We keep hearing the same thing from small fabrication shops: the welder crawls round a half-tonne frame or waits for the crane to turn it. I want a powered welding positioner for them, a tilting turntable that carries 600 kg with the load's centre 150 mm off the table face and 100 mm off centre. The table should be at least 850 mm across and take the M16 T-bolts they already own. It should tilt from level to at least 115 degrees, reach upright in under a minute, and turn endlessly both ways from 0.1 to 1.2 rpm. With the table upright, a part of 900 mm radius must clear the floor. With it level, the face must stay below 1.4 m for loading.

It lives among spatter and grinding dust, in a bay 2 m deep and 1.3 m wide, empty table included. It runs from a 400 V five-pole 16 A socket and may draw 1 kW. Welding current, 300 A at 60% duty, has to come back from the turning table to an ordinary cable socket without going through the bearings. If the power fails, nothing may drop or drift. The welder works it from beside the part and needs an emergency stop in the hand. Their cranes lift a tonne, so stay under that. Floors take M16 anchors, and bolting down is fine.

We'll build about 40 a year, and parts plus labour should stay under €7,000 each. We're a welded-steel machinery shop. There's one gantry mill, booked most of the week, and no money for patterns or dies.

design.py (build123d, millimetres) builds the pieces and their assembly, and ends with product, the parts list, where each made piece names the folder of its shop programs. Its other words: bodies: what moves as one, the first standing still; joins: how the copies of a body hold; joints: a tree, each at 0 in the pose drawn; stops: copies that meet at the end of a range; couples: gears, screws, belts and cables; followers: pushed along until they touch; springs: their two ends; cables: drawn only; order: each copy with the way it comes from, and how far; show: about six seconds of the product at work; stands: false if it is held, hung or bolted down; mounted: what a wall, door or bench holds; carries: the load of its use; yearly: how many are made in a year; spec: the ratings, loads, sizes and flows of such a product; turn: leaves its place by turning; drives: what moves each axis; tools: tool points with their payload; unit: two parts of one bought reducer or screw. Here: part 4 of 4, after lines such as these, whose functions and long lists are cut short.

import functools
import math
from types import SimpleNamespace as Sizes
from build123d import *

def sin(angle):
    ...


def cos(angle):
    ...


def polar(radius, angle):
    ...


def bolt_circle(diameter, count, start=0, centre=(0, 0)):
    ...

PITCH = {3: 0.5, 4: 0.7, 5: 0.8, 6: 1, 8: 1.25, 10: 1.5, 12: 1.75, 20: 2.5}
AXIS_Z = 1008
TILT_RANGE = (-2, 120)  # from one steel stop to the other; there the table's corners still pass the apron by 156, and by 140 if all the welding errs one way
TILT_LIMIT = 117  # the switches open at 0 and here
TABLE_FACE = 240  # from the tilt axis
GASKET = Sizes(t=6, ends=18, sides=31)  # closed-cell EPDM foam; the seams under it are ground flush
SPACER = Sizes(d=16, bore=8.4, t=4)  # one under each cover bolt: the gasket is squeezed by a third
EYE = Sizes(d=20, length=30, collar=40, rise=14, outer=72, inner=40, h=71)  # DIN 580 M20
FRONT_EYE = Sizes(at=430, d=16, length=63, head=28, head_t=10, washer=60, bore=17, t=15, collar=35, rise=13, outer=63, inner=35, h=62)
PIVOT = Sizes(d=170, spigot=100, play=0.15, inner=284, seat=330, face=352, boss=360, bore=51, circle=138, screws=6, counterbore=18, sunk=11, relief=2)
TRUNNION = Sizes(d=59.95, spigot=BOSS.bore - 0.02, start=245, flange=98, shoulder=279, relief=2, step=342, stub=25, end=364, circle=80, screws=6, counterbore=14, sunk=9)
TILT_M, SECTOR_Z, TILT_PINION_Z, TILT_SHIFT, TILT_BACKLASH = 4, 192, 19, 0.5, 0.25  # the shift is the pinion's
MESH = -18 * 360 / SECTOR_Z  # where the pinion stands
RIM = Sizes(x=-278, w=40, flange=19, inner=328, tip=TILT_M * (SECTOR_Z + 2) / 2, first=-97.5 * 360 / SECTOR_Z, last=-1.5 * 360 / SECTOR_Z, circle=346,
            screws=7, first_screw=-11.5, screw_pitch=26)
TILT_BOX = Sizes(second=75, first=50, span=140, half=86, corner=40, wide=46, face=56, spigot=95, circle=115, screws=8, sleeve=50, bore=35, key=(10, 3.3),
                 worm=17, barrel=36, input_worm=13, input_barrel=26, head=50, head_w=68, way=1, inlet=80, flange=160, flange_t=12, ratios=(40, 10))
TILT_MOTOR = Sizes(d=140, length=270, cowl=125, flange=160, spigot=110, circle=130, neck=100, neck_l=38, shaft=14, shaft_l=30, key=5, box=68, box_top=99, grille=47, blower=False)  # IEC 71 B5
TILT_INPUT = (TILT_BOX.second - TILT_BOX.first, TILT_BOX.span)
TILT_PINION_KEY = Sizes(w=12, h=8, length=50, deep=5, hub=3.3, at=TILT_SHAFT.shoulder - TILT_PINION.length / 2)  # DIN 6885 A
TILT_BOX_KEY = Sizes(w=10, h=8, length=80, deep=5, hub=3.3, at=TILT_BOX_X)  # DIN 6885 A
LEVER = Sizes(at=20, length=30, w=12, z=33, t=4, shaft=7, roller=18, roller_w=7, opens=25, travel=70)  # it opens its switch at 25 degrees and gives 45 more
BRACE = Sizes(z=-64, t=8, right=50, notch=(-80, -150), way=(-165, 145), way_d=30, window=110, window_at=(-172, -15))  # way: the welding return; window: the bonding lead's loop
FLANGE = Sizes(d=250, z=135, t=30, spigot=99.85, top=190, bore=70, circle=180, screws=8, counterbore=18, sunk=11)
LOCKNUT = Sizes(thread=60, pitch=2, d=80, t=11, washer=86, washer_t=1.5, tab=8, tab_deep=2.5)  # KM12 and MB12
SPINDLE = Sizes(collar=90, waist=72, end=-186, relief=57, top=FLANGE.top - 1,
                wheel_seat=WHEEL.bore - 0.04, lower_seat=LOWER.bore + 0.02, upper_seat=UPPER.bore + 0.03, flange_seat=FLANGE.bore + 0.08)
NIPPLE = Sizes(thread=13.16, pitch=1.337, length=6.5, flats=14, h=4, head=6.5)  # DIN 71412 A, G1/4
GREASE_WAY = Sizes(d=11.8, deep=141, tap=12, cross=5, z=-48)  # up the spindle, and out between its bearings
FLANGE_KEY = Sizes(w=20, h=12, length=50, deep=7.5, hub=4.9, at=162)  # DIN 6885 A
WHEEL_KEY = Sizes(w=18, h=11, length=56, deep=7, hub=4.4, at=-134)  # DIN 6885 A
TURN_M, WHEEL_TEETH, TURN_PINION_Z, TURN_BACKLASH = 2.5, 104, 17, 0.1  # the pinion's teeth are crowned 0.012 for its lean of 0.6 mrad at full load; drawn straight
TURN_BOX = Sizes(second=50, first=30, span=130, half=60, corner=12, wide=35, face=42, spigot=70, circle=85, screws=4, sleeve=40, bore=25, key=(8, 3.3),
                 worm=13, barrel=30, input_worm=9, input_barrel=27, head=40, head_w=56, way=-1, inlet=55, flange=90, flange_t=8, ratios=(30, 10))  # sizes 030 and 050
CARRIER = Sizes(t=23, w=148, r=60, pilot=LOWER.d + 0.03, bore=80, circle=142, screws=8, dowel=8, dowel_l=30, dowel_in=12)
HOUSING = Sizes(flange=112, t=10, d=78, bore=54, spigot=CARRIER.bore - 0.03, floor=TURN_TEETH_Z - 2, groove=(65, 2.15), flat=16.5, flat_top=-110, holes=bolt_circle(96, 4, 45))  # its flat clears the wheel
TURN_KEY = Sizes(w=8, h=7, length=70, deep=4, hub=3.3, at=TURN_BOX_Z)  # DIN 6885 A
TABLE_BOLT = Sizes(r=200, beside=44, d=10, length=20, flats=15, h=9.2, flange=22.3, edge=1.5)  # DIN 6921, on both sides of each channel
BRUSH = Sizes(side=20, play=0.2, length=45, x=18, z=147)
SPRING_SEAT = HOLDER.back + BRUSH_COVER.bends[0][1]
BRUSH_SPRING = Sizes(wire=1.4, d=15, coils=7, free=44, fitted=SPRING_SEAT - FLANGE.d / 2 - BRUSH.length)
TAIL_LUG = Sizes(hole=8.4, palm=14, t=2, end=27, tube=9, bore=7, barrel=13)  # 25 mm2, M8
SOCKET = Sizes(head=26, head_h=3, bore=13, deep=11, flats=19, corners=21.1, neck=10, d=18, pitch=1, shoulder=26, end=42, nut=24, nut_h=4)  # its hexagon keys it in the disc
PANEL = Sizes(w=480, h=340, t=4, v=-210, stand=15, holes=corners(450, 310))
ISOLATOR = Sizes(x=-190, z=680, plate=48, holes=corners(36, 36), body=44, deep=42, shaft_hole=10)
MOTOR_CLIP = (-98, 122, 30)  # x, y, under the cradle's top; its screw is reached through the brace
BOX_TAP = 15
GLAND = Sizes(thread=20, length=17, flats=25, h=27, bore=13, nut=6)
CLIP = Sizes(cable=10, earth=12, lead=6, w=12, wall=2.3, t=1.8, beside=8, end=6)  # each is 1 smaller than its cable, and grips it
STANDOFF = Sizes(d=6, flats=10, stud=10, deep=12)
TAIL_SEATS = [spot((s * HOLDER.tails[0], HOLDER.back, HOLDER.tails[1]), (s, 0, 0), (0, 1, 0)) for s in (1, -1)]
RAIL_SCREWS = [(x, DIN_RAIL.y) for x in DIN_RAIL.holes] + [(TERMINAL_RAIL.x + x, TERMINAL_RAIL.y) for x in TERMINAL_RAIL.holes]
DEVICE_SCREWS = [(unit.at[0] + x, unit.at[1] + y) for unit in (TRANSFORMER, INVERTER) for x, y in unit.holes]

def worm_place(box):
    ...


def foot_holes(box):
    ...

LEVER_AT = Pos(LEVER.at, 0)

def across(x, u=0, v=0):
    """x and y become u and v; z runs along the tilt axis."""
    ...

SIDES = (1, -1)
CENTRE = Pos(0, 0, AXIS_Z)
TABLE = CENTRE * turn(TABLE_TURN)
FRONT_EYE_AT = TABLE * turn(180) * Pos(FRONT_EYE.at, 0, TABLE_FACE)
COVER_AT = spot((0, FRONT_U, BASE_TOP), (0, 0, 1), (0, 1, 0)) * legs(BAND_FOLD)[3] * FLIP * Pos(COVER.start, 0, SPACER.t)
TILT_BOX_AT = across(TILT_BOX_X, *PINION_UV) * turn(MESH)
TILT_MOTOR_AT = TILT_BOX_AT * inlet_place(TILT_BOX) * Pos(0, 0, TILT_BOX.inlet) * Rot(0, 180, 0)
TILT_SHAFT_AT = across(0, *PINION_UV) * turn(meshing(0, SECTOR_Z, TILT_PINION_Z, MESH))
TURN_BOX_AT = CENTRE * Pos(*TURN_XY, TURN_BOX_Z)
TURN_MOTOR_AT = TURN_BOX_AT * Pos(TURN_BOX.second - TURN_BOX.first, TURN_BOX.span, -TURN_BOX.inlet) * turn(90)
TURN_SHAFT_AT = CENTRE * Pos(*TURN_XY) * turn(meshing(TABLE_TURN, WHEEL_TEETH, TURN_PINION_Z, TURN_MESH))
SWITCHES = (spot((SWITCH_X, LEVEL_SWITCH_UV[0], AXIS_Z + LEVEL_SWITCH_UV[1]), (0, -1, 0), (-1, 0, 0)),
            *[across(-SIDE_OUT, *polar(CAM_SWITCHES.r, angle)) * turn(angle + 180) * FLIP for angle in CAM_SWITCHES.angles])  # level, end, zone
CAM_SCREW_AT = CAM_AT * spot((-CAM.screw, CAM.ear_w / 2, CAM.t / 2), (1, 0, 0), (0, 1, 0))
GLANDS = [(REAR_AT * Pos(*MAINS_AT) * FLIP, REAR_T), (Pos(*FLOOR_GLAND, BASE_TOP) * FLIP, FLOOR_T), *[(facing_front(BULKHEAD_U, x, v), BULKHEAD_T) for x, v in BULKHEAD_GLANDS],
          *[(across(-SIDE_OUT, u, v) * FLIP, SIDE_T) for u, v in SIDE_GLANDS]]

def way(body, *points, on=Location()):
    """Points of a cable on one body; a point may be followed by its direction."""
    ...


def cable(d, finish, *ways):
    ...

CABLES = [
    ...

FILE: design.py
    *[cable(7, "copper", way("cradle", *[(s * BRUSH.x, y, BRUSH.z, 0, 1, 0) for y in (FLANGE.d / 2 + BRUSH.length, SPRING_SEAT + 4)], (s * 42, 222, 143), (s * 62, 210, 130), on=CENTRE),
            way("cradle", (TAIL_LUG.end - 2, 0, TAIL_LUG.tube / 2, -1, 0, 0), on=CENTRE * seat)) for s, seat in zip(SIDES, TAIL_SEATS)],
]

# ================================================================ The product
BLUE, RED_LEAD = "#2c5aa0 paint", "#9a4a34 paint"
S235, S355, C45, ALLOY = "mild steel S235", "structural steel S355", "steel C45", "alloy steel 42CrMo4"
TILT_REDUCER = "two-stage worm reducer 50/75, 400:1, 360 N m, hollow shaft 35, input IEC 71 B5"
TILT_BRAKE_MOTOR = "brake motor IEC 71 B5, 0.37 kW, 1370 rpm, 400 V, 1.1 A, spring brake 5 N m"
TURN_GEARMOTOR = "two-stage worm reducer 30/50, 300:1, 145 N m, hollow shaft 25, with brake motor IEC 63, 0.25 kW, 1350 rpm, 400 V, thermistor and separate fan 400 V 20 W"
BEARING_UNIT = "piloted flanged bearing unit UCFC208, shaft 40, spigot 100, bolt circle 120"
LIMIT_SWITCH = "limit switch EN 50047 with roller lever, 1 NC, 24 V 3 A, IP67"
PENDANT_STATION = "pendant control station with emergency stop, two interlocked buttons, three buttons and speed knob, 24 V, IP65"
MAINS_PLUG = "industrial mains plug IEC 60309, 3P+N+E, 400 V 16 A"
MAIN_SWITCH = "rotary cam switch 16 A 400 V, 0-1, 3-pole, plate 48 x 48"
CABLE_GLAND = "cable gland M20 x 1.5, long thread, cable 7 to 13 mm, nylon, IP68"


def made(name, material, finish, **more):
    return {name: {"folder": name.lower().replace(" ", "_"), "material": material, "finish": finish, **more}}


def unit(name, material, finish, grams, *threads):
    return {"bought": name, "material": material, "finish": finish, "grams": grams, **({"threads": list(threads)} if threads else {})}


def thread(male, d, start, end, pitch=None):
    return {"male": male, "d": d, "pitch": pitch or PITCH[d], "from": list(start), "to": list(end)}


def key_unit(key):
    return unit(f"parallel key DIN6885 A {key.w} x {key.h} x {key.length}, steel C45", C45, "steel", round(key.w * key.h * key.length * 0.0073))


def clip_unit(d, grams):
    return unit(f"cushioned cable clamp {d} mm, {CLIP.w} wide, steel with EPDM lining, M5", "zinc steel", "black rubber", grams)


def foot_threads(box):
    return [thread(False, 8, (x, y, -box.face), (x, y, BOX_TAP - box.face)) for x, y in foot_holes(box)]


def copies(name, count, first=1):
    return [f"{name}-{k}" for k in range(first, first + count)]


def one(*names):
    return [f"{name}-1" for name in names]


def welds(*pairs):
    return [[a, b, "weld"] for a, b in pairs]  # MAG fillet and butt welds


def put(names, way_in, travel):
    return {"put": [names] if isinstance(names, str) else names, "from": [round(v, 4) for v in way_in], "travel": travel}


def put_along(names, *moves):
    return {"put": [names] if isinstance(names, str) else names, "path": [[round(v, 2) for v in move] for move in moves]}


def pointing(place, local=(0, 0, 1)):
    return tuple((place * Pos(local)).position - place.position)


def hinge(name, on, place, **more):
    return {"name": name, "type": "hinge", "on": on, "moves": name, "at": list(place.position), "axis": list(pointing(place)), **more}


UP, DOWN, RIGHT, LEFT, FRONT, REAR = (0, 0, 1), (0, 0, -1), (1, 0, 0), (-1, 0, 0), (0, -1, 0), (0, 1, 0)
OUTWARD = (RIGHT, LEFT)
PAINTED = ["Packer", "Rail tube", "Rail channel", "Rail cap", "Cross member", "Motor side plate", "Sector side plate", "Motor side band", "Sector side band", "Apron", "Deck", "Rear panel", "Bulkhead",
           "Floor plate", "Gearbox seat", "Pinion guard", "Guard bridge", "Guard plate", "Eye block", "Motor hood", "Drip lip", "Slope cover", "Cover rim", "Pivot seat", "Switch bracket",
           "Cradle front", "Cradle rear", "Cradle top", "Sector plate", "Tube brace", "Cover lug", "Striker", "Stop dog", "Cradle cover", "Bracket back", "Bracket shelf"]
MADE = [*[made(name, S235, BLUE) for name in PAINTED], made("Riser", S235, RED_LEAD), made("Pointer", S235, "#d8322a paint"),
        *[made(name, S355, BLUE) for name in ("Pivot flange", "Bearing tube", "Cradle boss", "Table hub")],
        *[made(name, S355, "steel") for name in ("Table top", "Backing plate", "Rim lug", "Slot channel", "Spindle flange", "End plate", "Pinion housing", "Pinion carrier")],
        *[made(name, C45, "steel") for name in ("Trunnion", "Hollow trunnion", "Tilt shaft", "Spindle", "Turn wheel")], made("Stop pin", C45, "zinc steel"), made("Toothed rim", ALLOY, "blackened steel"),
        *[made(name, ALLOY, "steel") for name in ("Tilt pinion", "Turn pinion")], *[made(name, S235, "zinc steel") for name in ("Shaft end washer", "Eye washer", "Limit cam", "Torque arm", "Mounting plate")],
        made("Pivot shim", "steel DC01", "zinc steel"), made("Cover gasket", "foam", "black rubber"),
        made("Thrust washer", "phosphor bronze", "bronze"), made("Dial", "aluminium 5052-H32", "#25272b anodised aluminium"),
        made("Brush holder", "brass C360", "brass"), made("Brush cover", "brass C260", "brass"), made("Brush spring", "stainless steel 304", "stainless steel"),
        made("Brush pad", "phenolic laminate", "brown plastic"), made("Earth washer", "phenolic laminate", "brown plastic"), made("Earth disc", "phenolic laminate", "#a9b84a plastic")]
# Screws in the cradle, the table and both drives, and the dowels, go in with medium thread locker.
STANDARD = {"Cover washer": "ISO7089 M8", "Cover bolt": "ISO4017 M8x20", "Pivot screw": "ISO4762 M10x30", "Trunnion screw": "ISO4762 M8x25", "Dial screw": "ISO7380 M3x6", "Pointer screw": "ISO7380 M6x12",
            "Reducer screw": "ISO4762 M8x20", "Motor bolt": "ISO4017 M8x20", "Shaft end screw": "ISO4762 M12x25", "Shaft bearing washer": "ISO7089 M12", "Shaft bearing bolt": "ISO4017 M12x25",
            "Deck washer": "ISO7089 M6", "Deck screw": "ISO7380 M6x25", "Deck nut": "ISO7040 M6", "Bulkhead nut": "ISO4032 M6",
            "Switch screw": "ISO4762 M4x35", "Cam screw": "ISO4762 M6x30", "Rim screw": "ISO4762 M10x30", "Rim dowel": "ISO2338 10x30", "Cradle cover screw": "ISO7380 M6x12", "Bracket washer": "ISO7089 M12",
            "Bracket bolt": "ISO4017 M12x25", "Housing screw": "ISO4762 M8x25", "End plate screw": "ISO4762 M10x25", "Hub bolt": "ISO4762 M10x35", "Brush lug bolt": "ISO4762 M8x12",
            "Holder screw": "ISO4762 M6x50", "Brush cover screw": "ISO7380 M5x10", "Holder lug bolt": "ISO4017 M12x16", "Socket nut": "ISO4032 M12", "Panel screw": "ISO7380 M6x10", "Rail screw": "ISO7380 M4x6",
            "Device screw": "ISO7380 M4x8", "Protective earth stud": "ISO4017 M6x12", "Isolator screw": "ISO7380 M4x16", "Clip screw": "ISO7380 M5x10",
            "Guard screw": "ISO7380 M6x12", "Stop screw": "ISO4762 M10x20", "Arm screw": "ISO4762 M8x20", "Arm bolt": "ISO4762 M12x30", "Carrier screw": "ISO4762 M8x35", "Carrier dowel": "ISO2338 8x30",
            "Holder washer": "ISO7089 M6", "Bonding bolt": "ISO4762 M10x16"}
PAINTED_OVER = ("Pivot screw", "Rim screw", "Bracket bolt", "Bracket washer", "Cover bolt", "Cover washer", "Deck screw")
UNITS = {
    "Lifting eye": unit("eye bolt DIN580 M20, 1200 kg, steel C15E", "forged steel C15E", BLUE, 419, thread(True, EYE.d, (0, 0, -EYE.length), (0, 0, 0))),
    "Front eye": unit("eye nut DIN582 M16, 700 kg, steel C15E", "forged steel C15E", "zinc steel", 240, thread(False, FRONT_EYE.d, (0, 0, 0), (0, 0, FRONT_EYE.rise), 2)),
    "Slot bolt": unit("T-slot bolt DIN787 M16 x 18 x 63, class 8.8", "steel, class 8.8", "blackened steel", 160, thread(True, FRONT_EYE.d, (0, 0, 18), (0, 0, FRONT_EYE.length), 2)),
    "Pivot bush": unit("wrapped composite bush 60 x 65 x 60", "mild steel strip with sintered bronze and PTFE lining", "tin-plated steel", 220),
    "Pinion bush": unit("wrapped composite bush 20 x 23 x 20", "mild steel strip with sintered bronze and PTFE lining", "tin-plated steel", 15.2),
    "Arm bush": unit("bonded bush for a torque arm, 12 x 24 x 14", "steel sleeves", "dark grey steel", 20),
    "Grease nipple": unit("grease nipple G1/4, DIN 71412 A, straight", "zinc steel", "zinc steel", 12, thread(True, NIPPLE.thread, (0, 0, -NIPPLE.length), (0, 0, 0), NIPPLE.pitch)),
    "Turn pinion shim": unit("shim ring 25 x 35 x 1, steel, DIN 988", "steel strip, cold rolled", "steel", 3.7),
    "Table bolt": unit("hex flange bolt M10 x 20, class 8.8, zinc plated, DIN 6921", "steel, class 8.8", "zinc steel", 27.6, thread(True, TABLE_BOLT.d, (0, 0, -3), (0, 0, -TABLE_BOLT.length))),
    "Tilt reducer case": unit(TILT_REDUCER, "cast iron", BLUE, 10500, *foot_threads(TILT_BOX),
                              *[thread(False, 8, (x, y, TILT_BOX.inlet), (x, y, TILT_BOX.inlet - TILT_BOX.flange_t)) for x, y in bolt_circle(TILT_MOTOR.circle, 4, 45, TILT_INPUT)]),
    "Tilt worm wheel": unit(TILT_REDUCER, "bronze", "bronze", 3000),
    "Tilt worm shaft": unit(TILT_REDUCER, "hardened steel 16MnCr5", "steel", 1500),
    "Tilt input worm": unit(TILT_REDUCER, "hardened steel 16MnCr5", "steel", 450),
    "Tilt motor stator": unit(TILT_BRAKE_MOTOR, "aluminium", BLUE, 5000),
    "Tilt motor rotor": unit(TILT_BRAKE_MOTOR, C45, "dark grey steel", 1900),
    "Tilt motor brake": unit(TILT_BRAKE_MOTOR, "mild steel", "blackened steel", 1300),
    "Tilt motor cowl": unit(TILT_BRAKE_MOTOR, "mild steel", BLUE, 450),
    "Turn reducer case": unit(TURN_GEARMOTOR, "aluminium", "grey paint", 2600, *foot_threads(TURN_BOX)),
    "Turn worm wheel": unit(TURN_GEARMOTOR, "bronze", "bronze", 1300),
    "Turn worm shaft": unit(TURN_GEARMOTOR, "hardened steel 16MnCr5", "steel", 620),
    "Turn input worm": unit(TURN_GEARMOTOR, "hardened steel 16MnCr5", "steel", 120),
    "Turn motor stator": unit(TURN_GEARMOTOR, "aluminium", "grey paint", 3600),
    "Turn motor rotor": unit(TURN_GEARMOTOR, C45, "steel", 1400),
    "Turn motor brake": unit(TURN_GEARMOTOR, "mild steel", "blackened steel", 1000),
    "Turn motor cowl": unit(TURN_GEARMOTOR, "mild steel", "black paint", 350),
    "Turn motor fan": unit(TURN_GEARMOTOR, "aluminium", "black paint", 300),
    "Tilt pinion key": key_unit(TILT_PINION_KEY), "Tilt reducer key": key_unit(TILT_BOX_KEY), "Turn pinion key": key_unit(TURN_KEY), "Wheel key": key_unit(WHEEL_KEY), "Flange key": key_unit(FLANGE_KEY),
    "Tilt pinion circlip": {**unit("shaft circlip DIN 471 40 x 1.75, groove 37.5 x 1.85", "spring steel", "blackened spring steel", 6), "flexible": True},
    "Turn pinion circlip": {**unit("shaft circlip DIN 471 25 x 1.2, groove 23.9 x 1.3", "spring steel", "blackened spring steel", 2), "flexible": True},
    "Pinion bearing circlip": {**unit("shaft circlip DIN 471 30 x 1.5, groove 28.6 x 1.6", "spring steel", "blackened spring steel", 3.3), "flexible": True},
    "Housing circlip": {**unit("bore circlip DIN 472 62 x 2, groove 65 x 2.15", "spring steel", "blackened spring steel", 11), "flexible": True},
    "Shaft bearing housing": unit(BEARING_UNIT, "cast iron", BLUE, 1380),
    "Shaft bearing outer ring": unit(BEARING_UNIT, "bearing steel 100Cr6 with rubber seals", "bright steel", 341),
    "Shaft bearing inner ring": unit(BEARING_UNIT, "bearing steel 100Cr6", "bright steel", 279),
    "Pinion bearing outer ring": unit("ball bearing 6206-2RS, 30 x 62 x 16", "bearing steel 100Cr6", "bright steel", 130),
    "Pinion bearing inner ring": unit("ball bearing 6206-2RS, 30 x 62 x 16", "bearing steel 100Cr6", "bright steel", 70),
    "Upper bearing cup": unit("taper roller bearing 33115, 75 x 125 x 37", "bearing steel 100Cr6", "ground steel", 580),
    "Upper bearing cone": unit("taper roller bearing 33115, 75 x 125 x 37", "bearing steel 100Cr6", "ground steel", 1200),
    "Lower bearing cup": unit("taper roller bearing 33214, 70 x 125 x 41", "bearing steel 100Cr6", "ground steel", 680),
    "Lower bearing cone": unit("taper roller bearing 33214, 70 x 125 x 41", "bearing steel 100Cr6", "ground steel", 1420),
    "Upper sealing ring": unit("metal sealing ring 33115 AV", "zinc steel", "zinc steel", 40),
    "Lower sealing ring": unit("metal sealing ring 33214 AV", "zinc steel", "zinc steel", 44),
    "Tab washer": unit("tab washer DIN 5406 MB12", "mild steel", "steel", 25),
    "Locknut": unit("locknut DIN 981 KM12, M60 x 2", C45, "steel", 170, thread(False, LOCKNUT.thread, (0, 0, 0), (0, 0, LOCKNUT.t), LOCKNUT.pitch)),
    "Limit switch": unit(LIMIT_SWITCH, "PA6-GF30", "dark grey plastic", 80),
    "Limit switch lever": unit(LIMIT_SWITCH, "stainless steel", "stainless steel", 25),
    "Level switch": unit(LIMIT_SWITCH, "PA6-GF30", "dark grey plastic", 80),
    "Level switch lever": unit(LIMIT_SWITCH, "stainless steel", "stainless steel", 25),
    "Insulating bush": unit("insulating shoulder bush for M6, 9 x 35, collar 17.5, glass-epoxy G11, to 180 C", "glass-epoxy laminate G11", "#b5b06a plastic", 2.9),
    "Lug sleeve": unit("heat-shrink sleeve 19/6, adhesive-lined, 45 long, to 125 C", "polyolefin", "black plastic", 3.3),
    "Cover spacer": unit("round spacer M8 x 4, bore 8.4, outside 16, steel", "zinc steel", "zinc steel", 4.6),
    "Earth brush": unit("bronze-graphite earthing brush 20 x 20 x 45 with 25 mm2 braid, 150 A at 60% duty", "bronze graphite", "copper", 100),
    "Brush lug": unit("bare ring terminal 25 mm2, M8", "copper, tinned", "tin", 6.6),
    "Cable lug": unit("bare ring terminal 50 mm2, M12", "copper, tinned", "tin", 16.3),
    "Bonding lug": unit("bare ring terminal 35 mm2, M10", "copper, tinned", "tin", 10.8),
    "Protective earth lug": unit("crimp ring terminal M6, 1.5-2.5 mm2", "copper, tinned", "tin", 1.5),
    "Earth socket": unit("welding cable panel socket 13 mm, 300 A, hexagon neck, body M18 x 1, stud M12", "brass", "#4a4430 brass", 75,
                         thread(True, SOCKET.d, (0, 0, -SOCKET.shoulder), (0, 0, -SOCKET.neck), SOCKET.pitch), thread(True, 12, (0, 0, -SOCKET.end), (0, 0, -SOCKET.shoulder))),
    "Panel nut": unit("thin panel nut M18x1, hexagon 24, 4 thick, brass", "brass", "brass", 8.5, thread(False, SOCKET.d, (0, 0, 0), (0, 0, SOCKET.nut_h), SOCKET.pitch)),
    "Standoff": unit("male-female hexagon standoff M6 x 15 + 10, 10 across flats, brass", "brass", "brass", 10.7,
                     thread(True, 6, (0, 0, -1.5), (0, 0, -STANDOFF.stud)), thread(False, 6, (0, 0, PANEL.stand), (0, 0, PANEL.stand - STANDOFF.deep))),
    "Switchgear rail": unit("top-hat rail EN 60715 35 x 7.5, 400 long", "zinc steel", "zinc steel", 140),
    "Terminal rail": unit("top-hat rail EN 60715 35 x 7.5, 200 long", "zinc steel", "zinc steel", 70),
    "Circuit breaker": unit("circuit breaker, 3-pole, C 6 A, 400 V, with rail clip", "PA6 V0", "light grey plastic", 340),
    "Phase relay": unit("phase sequence and phase loss relay 400 V, with rail clip", "PA6 V0", "light grey plastic", 110),
    "Control fuse": unit("fuse holder, 2-pole, with time-lag fuses 0.5 A 400 V, with rail clip", "PA6 V0", "white plastic", 130),
    "Secondary fuse": unit("fuse terminal, 1-pole, with fuse 5 x 20 T 2.5 A, for 24 V, with rail clip", "PA6 V0", "black plastic", 25),
    "Contactor": unit("contactor, 3-pole, 9 A 400 V, coil 24 V, with rail clip", "PA6 V0", "dark grey plastic", 320),
    "Reversing contactor": unit("reversing contactor pair, 4-pole, 9 A 400 V, coils 24 V, with mechanical interlock and cross-wired NC contacts, with rail clip", "PA6 V0", "dark grey plastic", 720),
    "Overload relay": unit("thermal overload relay 1 to 1.6 A, 400 V, with NC contact and hand reset, with rail clip", "PA6 V0", "dark grey plastic", 170),
    "Terminal row": unit("terminal block, 20 poles, 2.5 mm2, 500 V 24 A, with rail clip", "PA6 V0", "grey plastic", 165),
    "Mains terminals": unit("mains terminal block, 5 poles with earth, 2.5 mm2, 500 V 24 A, with rail clip", "PA6 V0", "grey plastic", 50),
    "Transformer": unit("control transformer 400 V to 24 V, 63 VA, with thermal fuse", "electrical steel", "dark grey paint", 1400),
    "Inverter": unit("frequency inverter 0.37 kW, 400 V, 1.5 A, vector control, with three-wire start, brake relay and thermistor input", "PC-ABS V0", "dark grey plastic", 900),
    "Isolator": unit(MAIN_SWITCH, "PA6 V0", "black plastic", 80, *[thread(False, 4, (x, y, 0), (x, y, 12)) for x, y in ISOLATOR.holes]),
    "Isolator knob": unit(MAIN_SWITCH, "PA6 V0", "red plastic", 18),
    "Cable gland": unit(CABLE_GLAND, "PA6", "light grey plastic", 14, thread(True, GLAND.thread, (0, 0, 0), (0, 0, -GLAND.length), 1.5)),
    "Gland nut": unit("hex lock nut M20x1.5, nylon", "PA6", "light grey plastic", 2, thread(False, GLAND.thread, (0, 0, 0), (0, 0, GLAND.nut), 1.5)),
    "Cable clip": clip_unit(CLIP.cable, 6.5), "Return clip": clip_unit(CLIP.earth, 7.3), "Lead clip": clip_unit(CLIP.lead, 4.9),
    "Cable liner": unit("push-in cable bush for a 40 mm hole, bore 35, nylon", "PA6", "black plastic", 7),
    "Grommet": unit("rubber grommet for a 30 mm hole, 30 x 20, 8 mm panel", "rubber", "black rubber", 7),
    "Pendant": unit(PENDANT_STATION, "PP", "#e6c437 plastic", 620),
    "Pendant foot": unit(PENDANT_STATION, "rubber", "black rubber", 20),
    "Pendant keys": unit(PENDANT_STATION, "PA6", "black plastic", 180),
    "Emergency stop": unit(PENDANT_STATION, "PA6", "red plastic", 50),
    "Pendant sleeve": unit(PENDANT_STATION, "rubber", "dark grey rubber", 70),
    "Mains plug": unit(MAINS_PLUG, "PA6", "#c8302a plastic", 170),
    "Plug gland": unit(MAINS_PLUG, "PA6", "white plastic", 15),
}

TILT_REDUCER_PARTS = one("Tilt reducer case", "Tilt worm wheel", "Tilt worm shaft", "Tilt input worm")
TILT_MOTOR_PARTS = one("Tilt motor stator", "Tilt motor rotor", "Tilt motor brake", "Tilt motor cowl")
GEARMOTOR_PARTS = one("Turn reducer case", "Turn worm wheel", "Turn worm shaft", "Turn input worm", "Turn motor stator", "Turn motor rotor", "Turn motor brake", "Turn motor cowl", "Turn motor fan")
CLIPPED = one("Circuit breaker", "Phase relay", "Control fuse", "Contactor", "Reversing contactor", "Overload relay")
CAM_WORKS = ("end switch", "zone switch")
SLOPE_NORMAL = pointing(COVER_AT)
OUT_OF_BAY = (0, 0, 840)  # up through the opening under the slope cover

FRAME_STEPS = [
    {"put": ["Cross member-1", "Cross member-2"]},
    *[put(f"{name}-{k + 1}", OUTWARD[k], 60) for name in ("Rail tube", "Rail channel") for k in range(2)],
    put(copies("Rail cap", 2), FRONT, 30), put(copies("Packer", 4), DOWN, 30), put(copies("Riser", 2), DOWN, 50),
    put("Floor plate-1", UP, 30), put(one("Motor side plate", "Sector side plate"), UP, 50), put("Bulkhead-1", UP, 820),
    put("Pinion guard-1", UP, 450), put("Guard bridge-1", (0, -cos(MESH), -sin(MESH)), 650), put(copies("Cover lug", 2, 5), RIGHT, 30), put(copies("Eye block", 2), UP, 60),
    *[put(f"Pivot seat-{k + 1}", OUTWARD[k], 40) for k in range(2)], put("Motor side band-1", RIGHT, 110), put("Sector side band-1", LEFT, 110),
    put("Apron-1", FRONT, 400), put("Gearbox seat-1", UP, 840), put("Deck-1", UP, 60), put("Rear panel-1", REAR, 60),
    put("Motor hood-1", RIGHT, 60), put("Drip lip-1", UP, 40),
]
CRADLE_STEPS = [
    {"put": ["Bearing tube-1"]}, put("Tube brace-1", DOWN, 60), put("Cradle top-1", UP, 40), put("Sector plate-1", LEFT, 40),
    put("Cradle front-1", FRONT, 200), put("Cradle rear-1", REAR, 200), put("Cradle boss-1", RIGHT, 50), put("Cradle boss-2", LEFT, 50),
    put(copies("Cover lug", 4), DOWN, 120), put("Striker-1", UP, 40), put(copies("Stop dog", 2), LEFT, 30), put("Grommet-1", DOWN, 240),
    put("Toothed rim-1", LEFT, 50), put(copies("Rim screw", RIM.screws), RIGHT, 40), put(copies("Rim dowel", 2), LEFT, 40),
    put("Earth disc-1", FRONT, 20), put("Earth socket-1", FRONT, 50), put("Earth washer-1", REAR, 40), put("Panel nut-1", REAR, 35), put("Cable lug-2", REAR, 30), put("Socket nut-1", REAR, 30),
    put("Bonding lug-1", RIGHT, 20), put("Bonding bolt-1", RIGHT, 25),
    *[put_along(names, (30, 0, 0), (0, 0, -200)) for names in (["Cable clip-1", *copies("Return clip", 2)], ["Clip screw-1", *copies("Clip screw", 2, 3)])],

    put_along("Cable clip-2", (0, 0, -20), (BRACE.window_at[0] - MOTOR_CLIP[0], BRACE.window_at[1] - MOTOR_CLIP[1], 0), (0, 0, -370)), put("Clip screw-2", DOWN, 380),
    put("Upper bearing cup-1", UP, 50), put("Lower bearing cup-1", DOWN, 330),
    {"group": "bracket", "steps": [{"put": ["Bracket back-1"]}, put("Bracket shelf-1", REAR, 30)]},
    put("@bracket", DOWN, 400), put(copies("Bracket washer", 4), FRONT, 20), put(copies("Bracket bolt", 4), FRONT, 35),
    {"group": "turn drive", "steps": [
        {"put": ["Pinion carrier-1"]}, put("Pinion housing-1", UP, 110), put(copies("Housing screw", len(HOUSING.holes)), UP, 35), put("Pinion bush-1", UP, 120),
        {"group": "turn pinion", "steps": [
            {"put": ["Turn pinion-1"]}, put(one("Pinion bearing outer ring", "Pinion bearing inner ring"), UP, 200), put("Pinion bearing circlip-1", UP, 190)]},
        put("@turn pinion", UP, 120), put("Housing circlip-1", UP, 190), put("Turn pinion key-1", pointing(TURN_SHAFT_AT, RIGHT), 20),
        {"group": "gearmotor", "steps": [
            {"put": ["Torque arm-1"]}, put("Arm bush-1", DOWN, 20), put(GEARMOTOR_PARTS, UP, 20), put(copies("Arm screw", TURN_BOX.screws), DOWN, 30)]},
        put("@gearmotor", UP, 360), put("Turn pinion shim-1", UP, 20), put("Turn pinion circlip-1", UP, 20)]},
    put("@turn drive", DOWN, 480), put(copies("Carrier screw", CARRIER.screws), DOWN, 230), put("Carrier dowel-1", DOWN, 230), put("Arm bolt-1", DOWN, 300),
    put("Brush pad-1", UP, 20), {"group": "holder lug", "steps": [{"put": ["Cable lug-1"]}, put("Lug sleeve-1", DOWN, 30)]}, put("@holder lug", UP, 60),
    put("Brush holder-1", UP, 50), put(copies("Insulating bush", 3), UP, 65), put(copies("Holder washer", 3), UP, 20), put(copies("Holder screw", 3), UP, 80), put("Holder lug bolt-1", LEFT, 25),
    put(copies("Earth brush", 2), UP, 30), put(copies("Brush spring", 2), UP, 30), put("Brush cover-1", REAR, 80), put(copies("Brush cover screw", 2), UP, 20),
    put(copies("Brush lug", 2), REAR, 20), put(copies("Brush lug bolt", 2), REAR, 25),
    {"group": "table", "steps": [
        {"put": ["Backing plate-1"]}, put("Table hub-1", DOWN, 30), put(copies("Slot channel", 4), DOWN, 50), put("Table top-1", UP, 30), put(copies("Rim lug", 8), UP, 50),
        put(copies("Table bolt", 8), DOWN, 60),
        put_along("Slot bolt-1", pointing(FRONT_EYE_AT, (47, 0, 0)), (0, 0, -90)), put("Eye washer-1", UP, 60), put("Front eye-1", UP, 60),
        {"group": "spindle", "steps": [
            {"put": ["Spindle-1"]}, put("Flange key-1", pointing(TABLE, RIGHT), 25), put("Spindle flange-1", UP, 70), put("End plate-1", UP, 20), put(copies("End plate screw", 3), UP, 35),
            put("Upper sealing ring-1", DOWN, 320), put("Upper bearing cone-1", DOWN, 320)]},
        put("@spindle", DOWN, 90), put(copies("Hub bolt", FLANGE.screws), DOWN, 60)]},
    put("@table", UP, 360),
    put("Lower bearing cone-1", DOWN, 330), put("Lower sealing ring-1", DOWN, 300), put_along("Wheel key-1", pointing(TABLE, (15, 0, 0)), (0, 0, -300)),
    put("Turn wheel-1", DOWN, 280), put("Tab washer-1", DOWN, 240), put("Locknut-1", DOWN, 240), put("Grease nipple-1", DOWN, 120),
    put_along("Cradle cover-1", (0, 0, -10), (520, 0, 0)), put_along(copies("Cradle cover screw", 4), (0, 0, -20), (520, 0, 0)),
]
PANEL_STEPS = [
    {"put": ["Mounting plate-1"]}, put(one("Switchgear rail", "Terminal rail"), REAR, 20), put(copies("Rail screw", len(RAIL_SCREWS)), REAR, 20),
    *[put(name, LEFT, 420) for name in CLIPPED], put("Terminal row-1", RIGHT, 190), put("Mains terminals-1", RIGHT, 80), put("Secondary fuse-1", LEFT, 60),
    put(one("Transformer", "Inverter"), REAR, 30), put(copies("Device screw", len(DEVICE_SCREWS)), REAR, 140),
]

product = {
    "name": "Two-axis welding positioner, 600 kg",
    "yearly": 40,
    "pieces": {**{name: entry for piece in MADE for name, entry in piece.items()}, **{name: {"bought": size, **({"finish": BLUE} if name in PAINTED_OVER else {})} for name, size in STANDARD.items()}, **UNITS},
    "bodies": {
        "frame": [*copies("Riser", 2)],
        "cradle": [*one("Cradle front", "Cradle rear", "Cradle top", "Sector plate", "Tube brace", "Bearing tube", "Striker", "Toothed rim", "Cradle cover", "Trunnion", "Hollow trunnion", "Pointer", "Pointer screw",
                        "Limit cam", "Cam screw", "Bracket back", "Bracket shelf", "Turn reducer case", "Turn motor stator", "Turn motor brake", "Turn motor cowl", "Turn motor fan",
                        "Torque arm", "Arm bush", "Arm bolt", "Pinion carrier", "Carrier dowel", "Pinion housing", "Pinion bush", "Pinion bearing outer ring", "Housing circlip",
                        "Upper bearing cup", "Lower bearing cup", "Brush pad", "Brush holder", "Brush cover", "Holder lug bolt", "Lug sleeve", "Grommet",
                        "Earth disc", "Earth socket", "Earth washer", "Panel nut", "Socket nut", "Bonding lug", "Bonding bolt"),
                   *[name for piece in ("Cradle boss", "Thrust washer", "Cable liner", "Rim dowel", "Stop dog", "Cable clip", "Return clip",
                                        "Earth brush", "Brush spring", "Brush cover screw", "Brush lug", "Brush lug bolt", "Cable lug") for name in copies(piece, 2)],
                   *[name for piece in ("Insulating bush", "Holder washer", "Holder screw") for name in copies(piece, 3)],
                   *[name for piece in ("Cover lug", "Cradle cover screw", "Bracket washer", "Bracket bolt", "Housing screw", "Arm screw", "Clip screw") for name in copies(piece, 4)],
                   *copies("Rim screw", RIM.screws), *copies("Trunnion screw", 2 * TRUNNION.screws), *copies("Carrier screw", CARRIER.screws)],
        "table": [*one("Spindle", "Grease nipple", "Upper bearing cone", "Upper sealing ring", "Lower bearing cone", "Lower sealing ring", "Turn wheel", "Wheel key", "Tab washer", "Locknut", "Spindle flange", "Flange key",
                       "End plate", "Table hub", "Backing plate", "Table top", "Slot bolt", "Eye washer", "Front eye"),
                  *copies("End plate screw", 3), *copies("Slot channel", 4), *[name for piece in ("Hub bolt", "Rim lug", "Table bolt") for name in copies(piece, 8)]],
        "tilt pinion": one("Tilt shaft", "Tilt pinion", "Tilt pinion key", "Tilt reducer key", "Tilt pinion circlip", "Shaft end washer", "Shaft end screw", "Shaft bearing inner ring", "Tilt worm wheel"),
        "tilt worm": one("Tilt worm shaft"),
        "tilt rotor": one("Tilt motor rotor", "Tilt input worm"),
        "turn pinion": one("Turn pinion", "Turn pinion key", "Turn pinion shim", "Turn pinion circlip", "Pinion bearing inner ring", "Pinion bearing circlip", "Turn worm wheel"),
        "turn worm": one("Turn worm shaft"),
        "turn rotor": one("Turn motor rotor", "Turn input worm"),
        "level switch": one("Level switch lever"),
        "end switch": ["Limit switch lever-1"],
        "zone switch": ["Limit switch lever-2"],
    },
    "joins": [
        *welds(*[(f"Rail tube-{k}", other) for k in (1, 2) for other in ("Cross member-1", "Cross member-2", f"Rail channel-{k}", f"Rail cap-{k}", "Floor plate-1")],
               *[(f"Rail channel-{k}", other) for k in (1, 2) for other in (f"Rail cap-{k}", f"Packer-{k}", f"Packer-{k + 2}")],
               *[(f"Packer-{k + 1}", f"Riser-{k // 2 + 1}") for k in range(4)],
               *[(f"{side} side plate-1", other) for k, side in ((1, "Motor"), (2, "Sector")) for other in (f"Rail tube-{k}", f"{side} side band-1", f"Eye block-{k}", f"Pivot seat-{k}", "Bulkhead-1")],
               *[(f"{side} side band-1", other) for side in ("Motor", "Sector") for other in one("Apron", "Deck", "Rear panel", "Bulkhead", "Drip lip")],
               ("Floor plate-1", "Bulkhead-1"), ("Floor plate-1", "Cross member-2"), ("Drip lip-1", "Deck-1"), *[(rim, "Slope cover-1") for rim in copies("Cover rim", 2)],
               ("Apron-1", "Cross member-1"), ("Gearbox seat-1", "Apron-1"), ("Gearbox seat-1", "Bulkhead-1"), ("Deck-1", "Bulkhead-1"), ("Rear panel-1", "Cross member-2"),
               ("Motor hood-1", "Motor side plate-1"), ("Pinion guard-1", "Sector side plate-1"), ("Guard bridge-1", "Sector side plate-1"), *[(lug, "Pinion guard-1") for lug in copies("Cover lug", 2, 5)],
               *[(plate, other) for plate in one("Cradle top", "Tube brace") for other in one("Bearing tube", "Sector plate", "Cradle front", "Cradle rear")],
               *[(wall, other) for wall in one("Cradle front", "Cradle rear") for other in one("Sector plate", "Cradle boss")], ("Cradle front-1", "Cradle rear-1"), ("Cradle boss-2", "Sector plate-1"),
               ("Cover lug-1", "Cradle front-1"), ("Cover lug-2", "Cradle rear-1"), ("Cover lug-3", "Cradle front-1"), ("Cover lug-4", "Cradle rear-1"), ("Striker-1", "Sector plate-1"),
               *[(dog, "Sector plate-1") for dog in copies("Stop dog", 2)], ("Bracket shelf-1", "Bracket back-1"),
               *[("Backing plate-1", other) for other in ("Table hub-1", *copies("Slot channel", 4), *copies("Rim lug", 8))], *[("Table top-1", lug) for lug in copies("Rim lug", 8)]),
        *[[f"Pivot bush-{k}", f"Pivot flange-{k}", "press"] for k in (1, 2)], *[[dowel, "Toothed rim-1", "press"] for dowel in copies("Rim dowel", 2)],
        ["Upper bearing cup-1", "Bearing tube-1", "press"], ["Lower bearing cup-1", "Bearing tube-1", "press"], ["Upper bearing cone-1", "Spindle-1", "press"], ["Lower bearing cone-1", "Spindle-1", "press"], ["Spindle flange-1", "Spindle-1", "press"],
        ["Pinion bush-1", "Pinion housing-1", "press"], ["Arm bush-1", "Torque arm-1", "press"], ["Carrier dowel-1", "Pinion carrier-1", "press"],
        ["Pinion bearing inner ring-1", "Turn pinion-1", "press"], *[[liner, "Hollow trunnion-1", "press"] for liner in copies("Cable liner", 2)],
        ["Shaft bearing inner ring-1", "Tilt shaft-1", "press"],  # a slide fit, locked by the bearing unit's own two grub screws
        *[[name, "Switchgear rail-1", "clamp"] for name in CLIPPED], *[[name, "Terminal rail-1", "clamp"] for name in one("Terminal row", "Mains terminals", "Secondary fuse")],  # by their own rail clips
        ["Limit cam-1", "Hollow trunnion-1", "clamp"], ["Cover gasket-1", "Slope cover-1", "glue"], ["Lug sleeve-1", "Cable lug-1", "glue"],  # gasket and sleeve carry their own adhesive
    ],
    "joints": [
        {**hinge("tilt", "frame", across(0), range=list(TILT_RANGE)), "moves": "cradle"},
        {**hinge("turn", "cradle", CENTRE), "moves": "table"},
        hinge("tilt pinion", "frame", TILT_SHAFT_AT), hinge("tilt worm", "frame", TILT_BOX_AT * worm_place(TILT_BOX)), hinge("tilt rotor", "frame", TILT_MOTOR_AT),
        hinge("turn pinion", "cradle", TURN_SHAFT_AT), hinge("turn worm", "cradle", TURN_BOX_AT * worm_place(TURN_BOX)), hinge("turn rotor", "cradle", TURN_MOTOR_AT),
        hinge("level switch", "frame", SWITCHES[0] * LEVER_AT, range=[LEVER.opens - LEVER.travel, LEVER.opens]),
        *[hinge(name, "frame", place * LEVER_AT, range=[0, LEVER.travel]) for name, place in zip(CAM_WORKS, SWITCHES[1:])],
    ],
    "stops": [{"joint": "tilt", "at": end, "between": [dog, "Stop pin-1"]} for end, dog in zip(TILT_RANGE, copies("Stop dog", 2))],
    "couples": [
        {"follows": "tilt pinion", "drive": "tilt", "ratio": -SECTOR_Z / TILT_PINION_Z, "between": one("Tilt pinion", "Toothed rim")},
        {"follows": "tilt worm", "drive": "tilt pinion", "ratio": TILT_BOX.ratios[0], "between": one("Tilt worm shaft", "Tilt worm wheel"), "unit": True},
        {"follows": "tilt rotor", "drive": "tilt worm", "ratio": TILT_BOX.ratios[1], "between": one("Tilt input worm", "Tilt worm shaft"), "unit": True},
        {"follows": "turn pinion", "drive": "turn", "ratio": -WHEEL_TEETH / TURN_PINION_Z, "between": one("Turn pinion", "Turn wheel")},
        {"follows": "turn worm", "drive": "turn pinion", "ratio": TURN_BOX.ratios[0], "between": one("Turn worm shaft", "Turn worm wheel"), "unit": True},
        {"follows": "turn rotor", "drive": "turn worm", "ratio": TURN_BOX.ratios[1], "between": one("Turn input worm", "Turn worm shaft"), "unit": True},
    ],
    "followers": [{"joint": "level switch", "between": one("Level switch lever", "Striker"), "toward": 1},
                  *[{"joint": name, "between": [lever, "Limit cam-1"], "toward": -1} for name, lever in zip(CAM_WORKS, copies("Limit switch lever", 2))]],
    # Tilt: 2.58 N m x 400 x 0.35 = 360 N m at the pinion, x 192 / 19 x 0.95; 1370 rpm / 4042 = 0.34 rpm. The full load asks 289 N m of the reducer: service factor 1.25.
    # Rotation: 0.95 N m at 93 Hz x 300 x 0.5 x 104 / 17 x 0.95; 2510 rpm / 1835 = 1.37 rpm. At 5 Hz, where the worms give 0.38, it takes 1.25 of the motor's 1.77 N m.
    "drives": [{"joint": "tilt", "by": one("Tilt motor stator", "Tilt motor rotor"), "rated": 3450, "peak": 5180, "speed": 2.03, "brake": True},
               {"joint": "turn", "by": one("Turn motor stator", "Turn motor rotor"), "rated": 830, "peak": 1240, "speed": 8.2, "brake": True}],
    # The 600 kg may lie 150 from the face and 100 off centre, which asks 2770 N m of the tilt and 590 N m of the rotation; here they act at the face
    "tools": [{"on": "Table top-1", "at": [0, 0, AXIS_Z + TABLE_FACE], "payload_kg": 600}],
    "springs": [{"copy": f"Brush spring-{k + 1}", "from": ["cradle", [s * BRUSH.x, SPRING_SEAT, AXIS_Z + BRUSH.z]], "to": ["cradle", [s * BRUSH.x, SPRING_SEAT - BRUSH_SPRING.fitted, AXIS_Z + BRUSH.z]]} for k, s in enumerate(SIDES)],
    "cables": CABLES,
    "order": [
        *FRAME_STEPS,
        put(copies("Lifting eye", 2), UP, 45),
        put_along(TILT_REDUCER_PARTS, (20, 0, 0), (0, -520, 330)), put(copies("Reducer screw", TILT_BOX.screws), LEFT, 30),
        put(TILT_MOTOR_PARTS, RIGHT, 350),
        *[put_along(f"Motor bolt-{k + 1}", (22, 0, 0), pointing(TILT_MOTOR_AT, (*polar(25, 45 + 90 * k), 0)), (330, 0, 0)) for k in range(4)],
        put_along("Guard plate-1", (20, 0, 0), (0, -400, 300)), put(copies("Guard screw", 2), RIGHT, 25),
        {"group": "tilt shaft", "steps": [{"put": ["Tilt shaft-1"]}, put(one("Tilt pinion key", "Tilt reducer key"), pointing(TILT_SHAFT_AT, RIGHT), 20), put("Tilt pinion-1", LEFT, 160), put("Tilt pinion circlip-1", LEFT, 110)]},
        put("@tilt shaft", LEFT, 530), put("Shaft end washer-1", RIGHT, 20), put("Shaft end screw-1", RIGHT, 35),
        put(one("Shaft bearing housing", "Shaft bearing outer ring", "Shaft bearing inner ring"), LEFT, 70), put(copies("Shaft bearing washer", 4), LEFT, 50), put(copies("Shaft bearing bolt", 4), LEFT, 70),
        {"group": "level switch", "steps": [{"put": ["Switch bracket-1"]}, put(one("Level switch", "Level switch lever"), LEFT, 20), put(copies("Switch screw", 2), LEFT, 40)]},
        put("@level switch", FRONT, 700), put(copies("Deck screw", 2), UP, 35), put(copies("Deck washer", 2), DOWN, 920), put(copies("Deck nut", 2), DOWN, 920),
        {"group": "cradle", "steps": CRADLE_STEPS},
        put("@cradle", (0, -cos(MESH), -sin(MESH)), 900),
        put("Trunnion-1", RIGHT, 140), {"group": "hollow trunnion", "steps": [{"put": ["Hollow trunnion-1"]}, put("Cable liner-1", LEFT, 20), put("Cable liner-2", RIGHT, 20)]},
        put("@hollow trunnion", LEFT, 145), put("Stop pin-1", LEFT, 120), put(copies("Stop screw", 4), LEFT, 60),
        *[step for k in (1, 2) for step in (
            put(copies("Trunnion screw", TRUNNION.screws, TRUNNION.screws * (k - 1) + 1), OUTWARD[k - 1], 140),
            put(f"Thrust washer-{k}", OUTWARD[k - 1], 110), put(f"Pivot shim-{k}", OUTWARD[k - 1], 60),
            {"group": f"pivot {k}", "steps": [{"put": [f"Pivot flange-{k}"]}, put(f"Pivot bush-{k}", OUTWARD[2 - k], 70)]},
            put(f"@pivot {k}", OUTWARD[k - 1], 110), put(copies("Pivot screw", PIVOT.screws, PIVOT.screws * (k - 1) + 1), OUTWARD[k - 1], 45))],
        put("Dial-1", RIGHT, 20), put(copies("Dial screw", 2), RIGHT, 20), put("Pointer-1", RIGHT, 20), put("Pointer screw-1", RIGHT, 20),
        put("Limit cam-1", LEFT, 25), put("Cam screw-1", pointing(CAM_SCREW_AT), 40),
        *[put([f"Limit switch-{k}", f"Limit switch lever-{k}"], LEFT, 60) for k in (1, 2)], put(copies("Switch screw", 4, 3), LEFT, 45),
        *[step for k, (place, t) in enumerate(GLANDS) for step in (put(f"Cable gland-{k + 1}", pointing(place), 25), put_along(f"Gland nut-{k + 1}", pointing(place, (0, 0, -100)), OUT_OF_BAY))],
        put([*copies("Cable clip", 3, 3), *copies("Lead clip", 2)], LEFT, 20), put(copies("Clip screw", 5, 5), LEFT, 20), put("Bonding lug-2", LEFT, 20), put("Bonding bolt-2", LEFT, 25),
        *[put_along(name, (0, 110, 0), (-60, 0, 0), OUT_OF_BAY) for name in one("Protective earth lug", "Protective earth stud")], put_along(copies("Standoff", 4), (0, 110, 0), OUT_OF_BAY),
        put_along(copies("Bulkhead nut", 5), (0, -15, 0), (0, 0, -980)),
        {"group": "panel", "steps": PANEL_STEPS}, put_along("@panel", (0, 90, 0), (0, 0, 560)), put_along(copies("Panel screw", 4), (0, 160, 0), OUT_OF_BAY),
        put("Isolator knob-1", REAR, 25), put("Isolator-1", FRONT, 25), put(copies("Isolator screw", 4), REAR, 25),
        {"group": "cover", "steps": [{"put": ["Slope cover-1"]}, *[put(name, pointing(COVER_AT, DOWN), 30) for name in (*copies("Cover rim", 2), "Cover gasket-1", copies("Cover spacer", 4))]]},
        put_along("@cover", *[pointing(COVER_AT, move) for move in ((0, 0, GASKET.t - SPACER.t), (20, 0, 0), (0, 0, 60))]), put(copies("Cover washer", 4), SLOPE_NORMAL, 20), put(copies("Cover bolt", 4), SLOPE_NORMAL, 25),
        put(one("Pendant", "Pendant foot", "Pendant keys", "Emergency stop", "Pendant sleeve"), UP, 50), put(one("Mains plug", "Plug gland"), UP, 50),
    ],
    "show": [{"move": {"turn": 90}, "seconds": 1.2}, {"move": {"tilt": 90}, "seconds": 1.6}, {"move": {"turn": 270}, "seconds": 1.6, "steady": True},
             {"move": {"tilt": TILT_LIMIT}, "seconds": 0.9}, {"move": {"tilt": 0, "turn": 360}, "seconds": 1.8}],
    "carries": [{"on": ["Table top-1"], "newtons": 5900}],
    "stands": False,  # with the full load on the upright table it is anchored to the floor
    "mounted": copies("Riser", 2),
    "spec": {"grams": 798000,
             "flows": [{"of": "grease", "in": [0, 0, AXIS_Z + SPINDLE.end + GREASE_WAY.tap], "out": list((TABLE * Pos(SPINDLE.waist / 2 - 2, 0, GREASE_WAY.z)).position), "bore": GREASE_WAY.cross - 1}],
             "volts": 400, "watts": 1000, "loads": [{"joint": "tilt", "newton_metres": 2770}, {"joint": "turn", "newton_metres": 590}]},
}
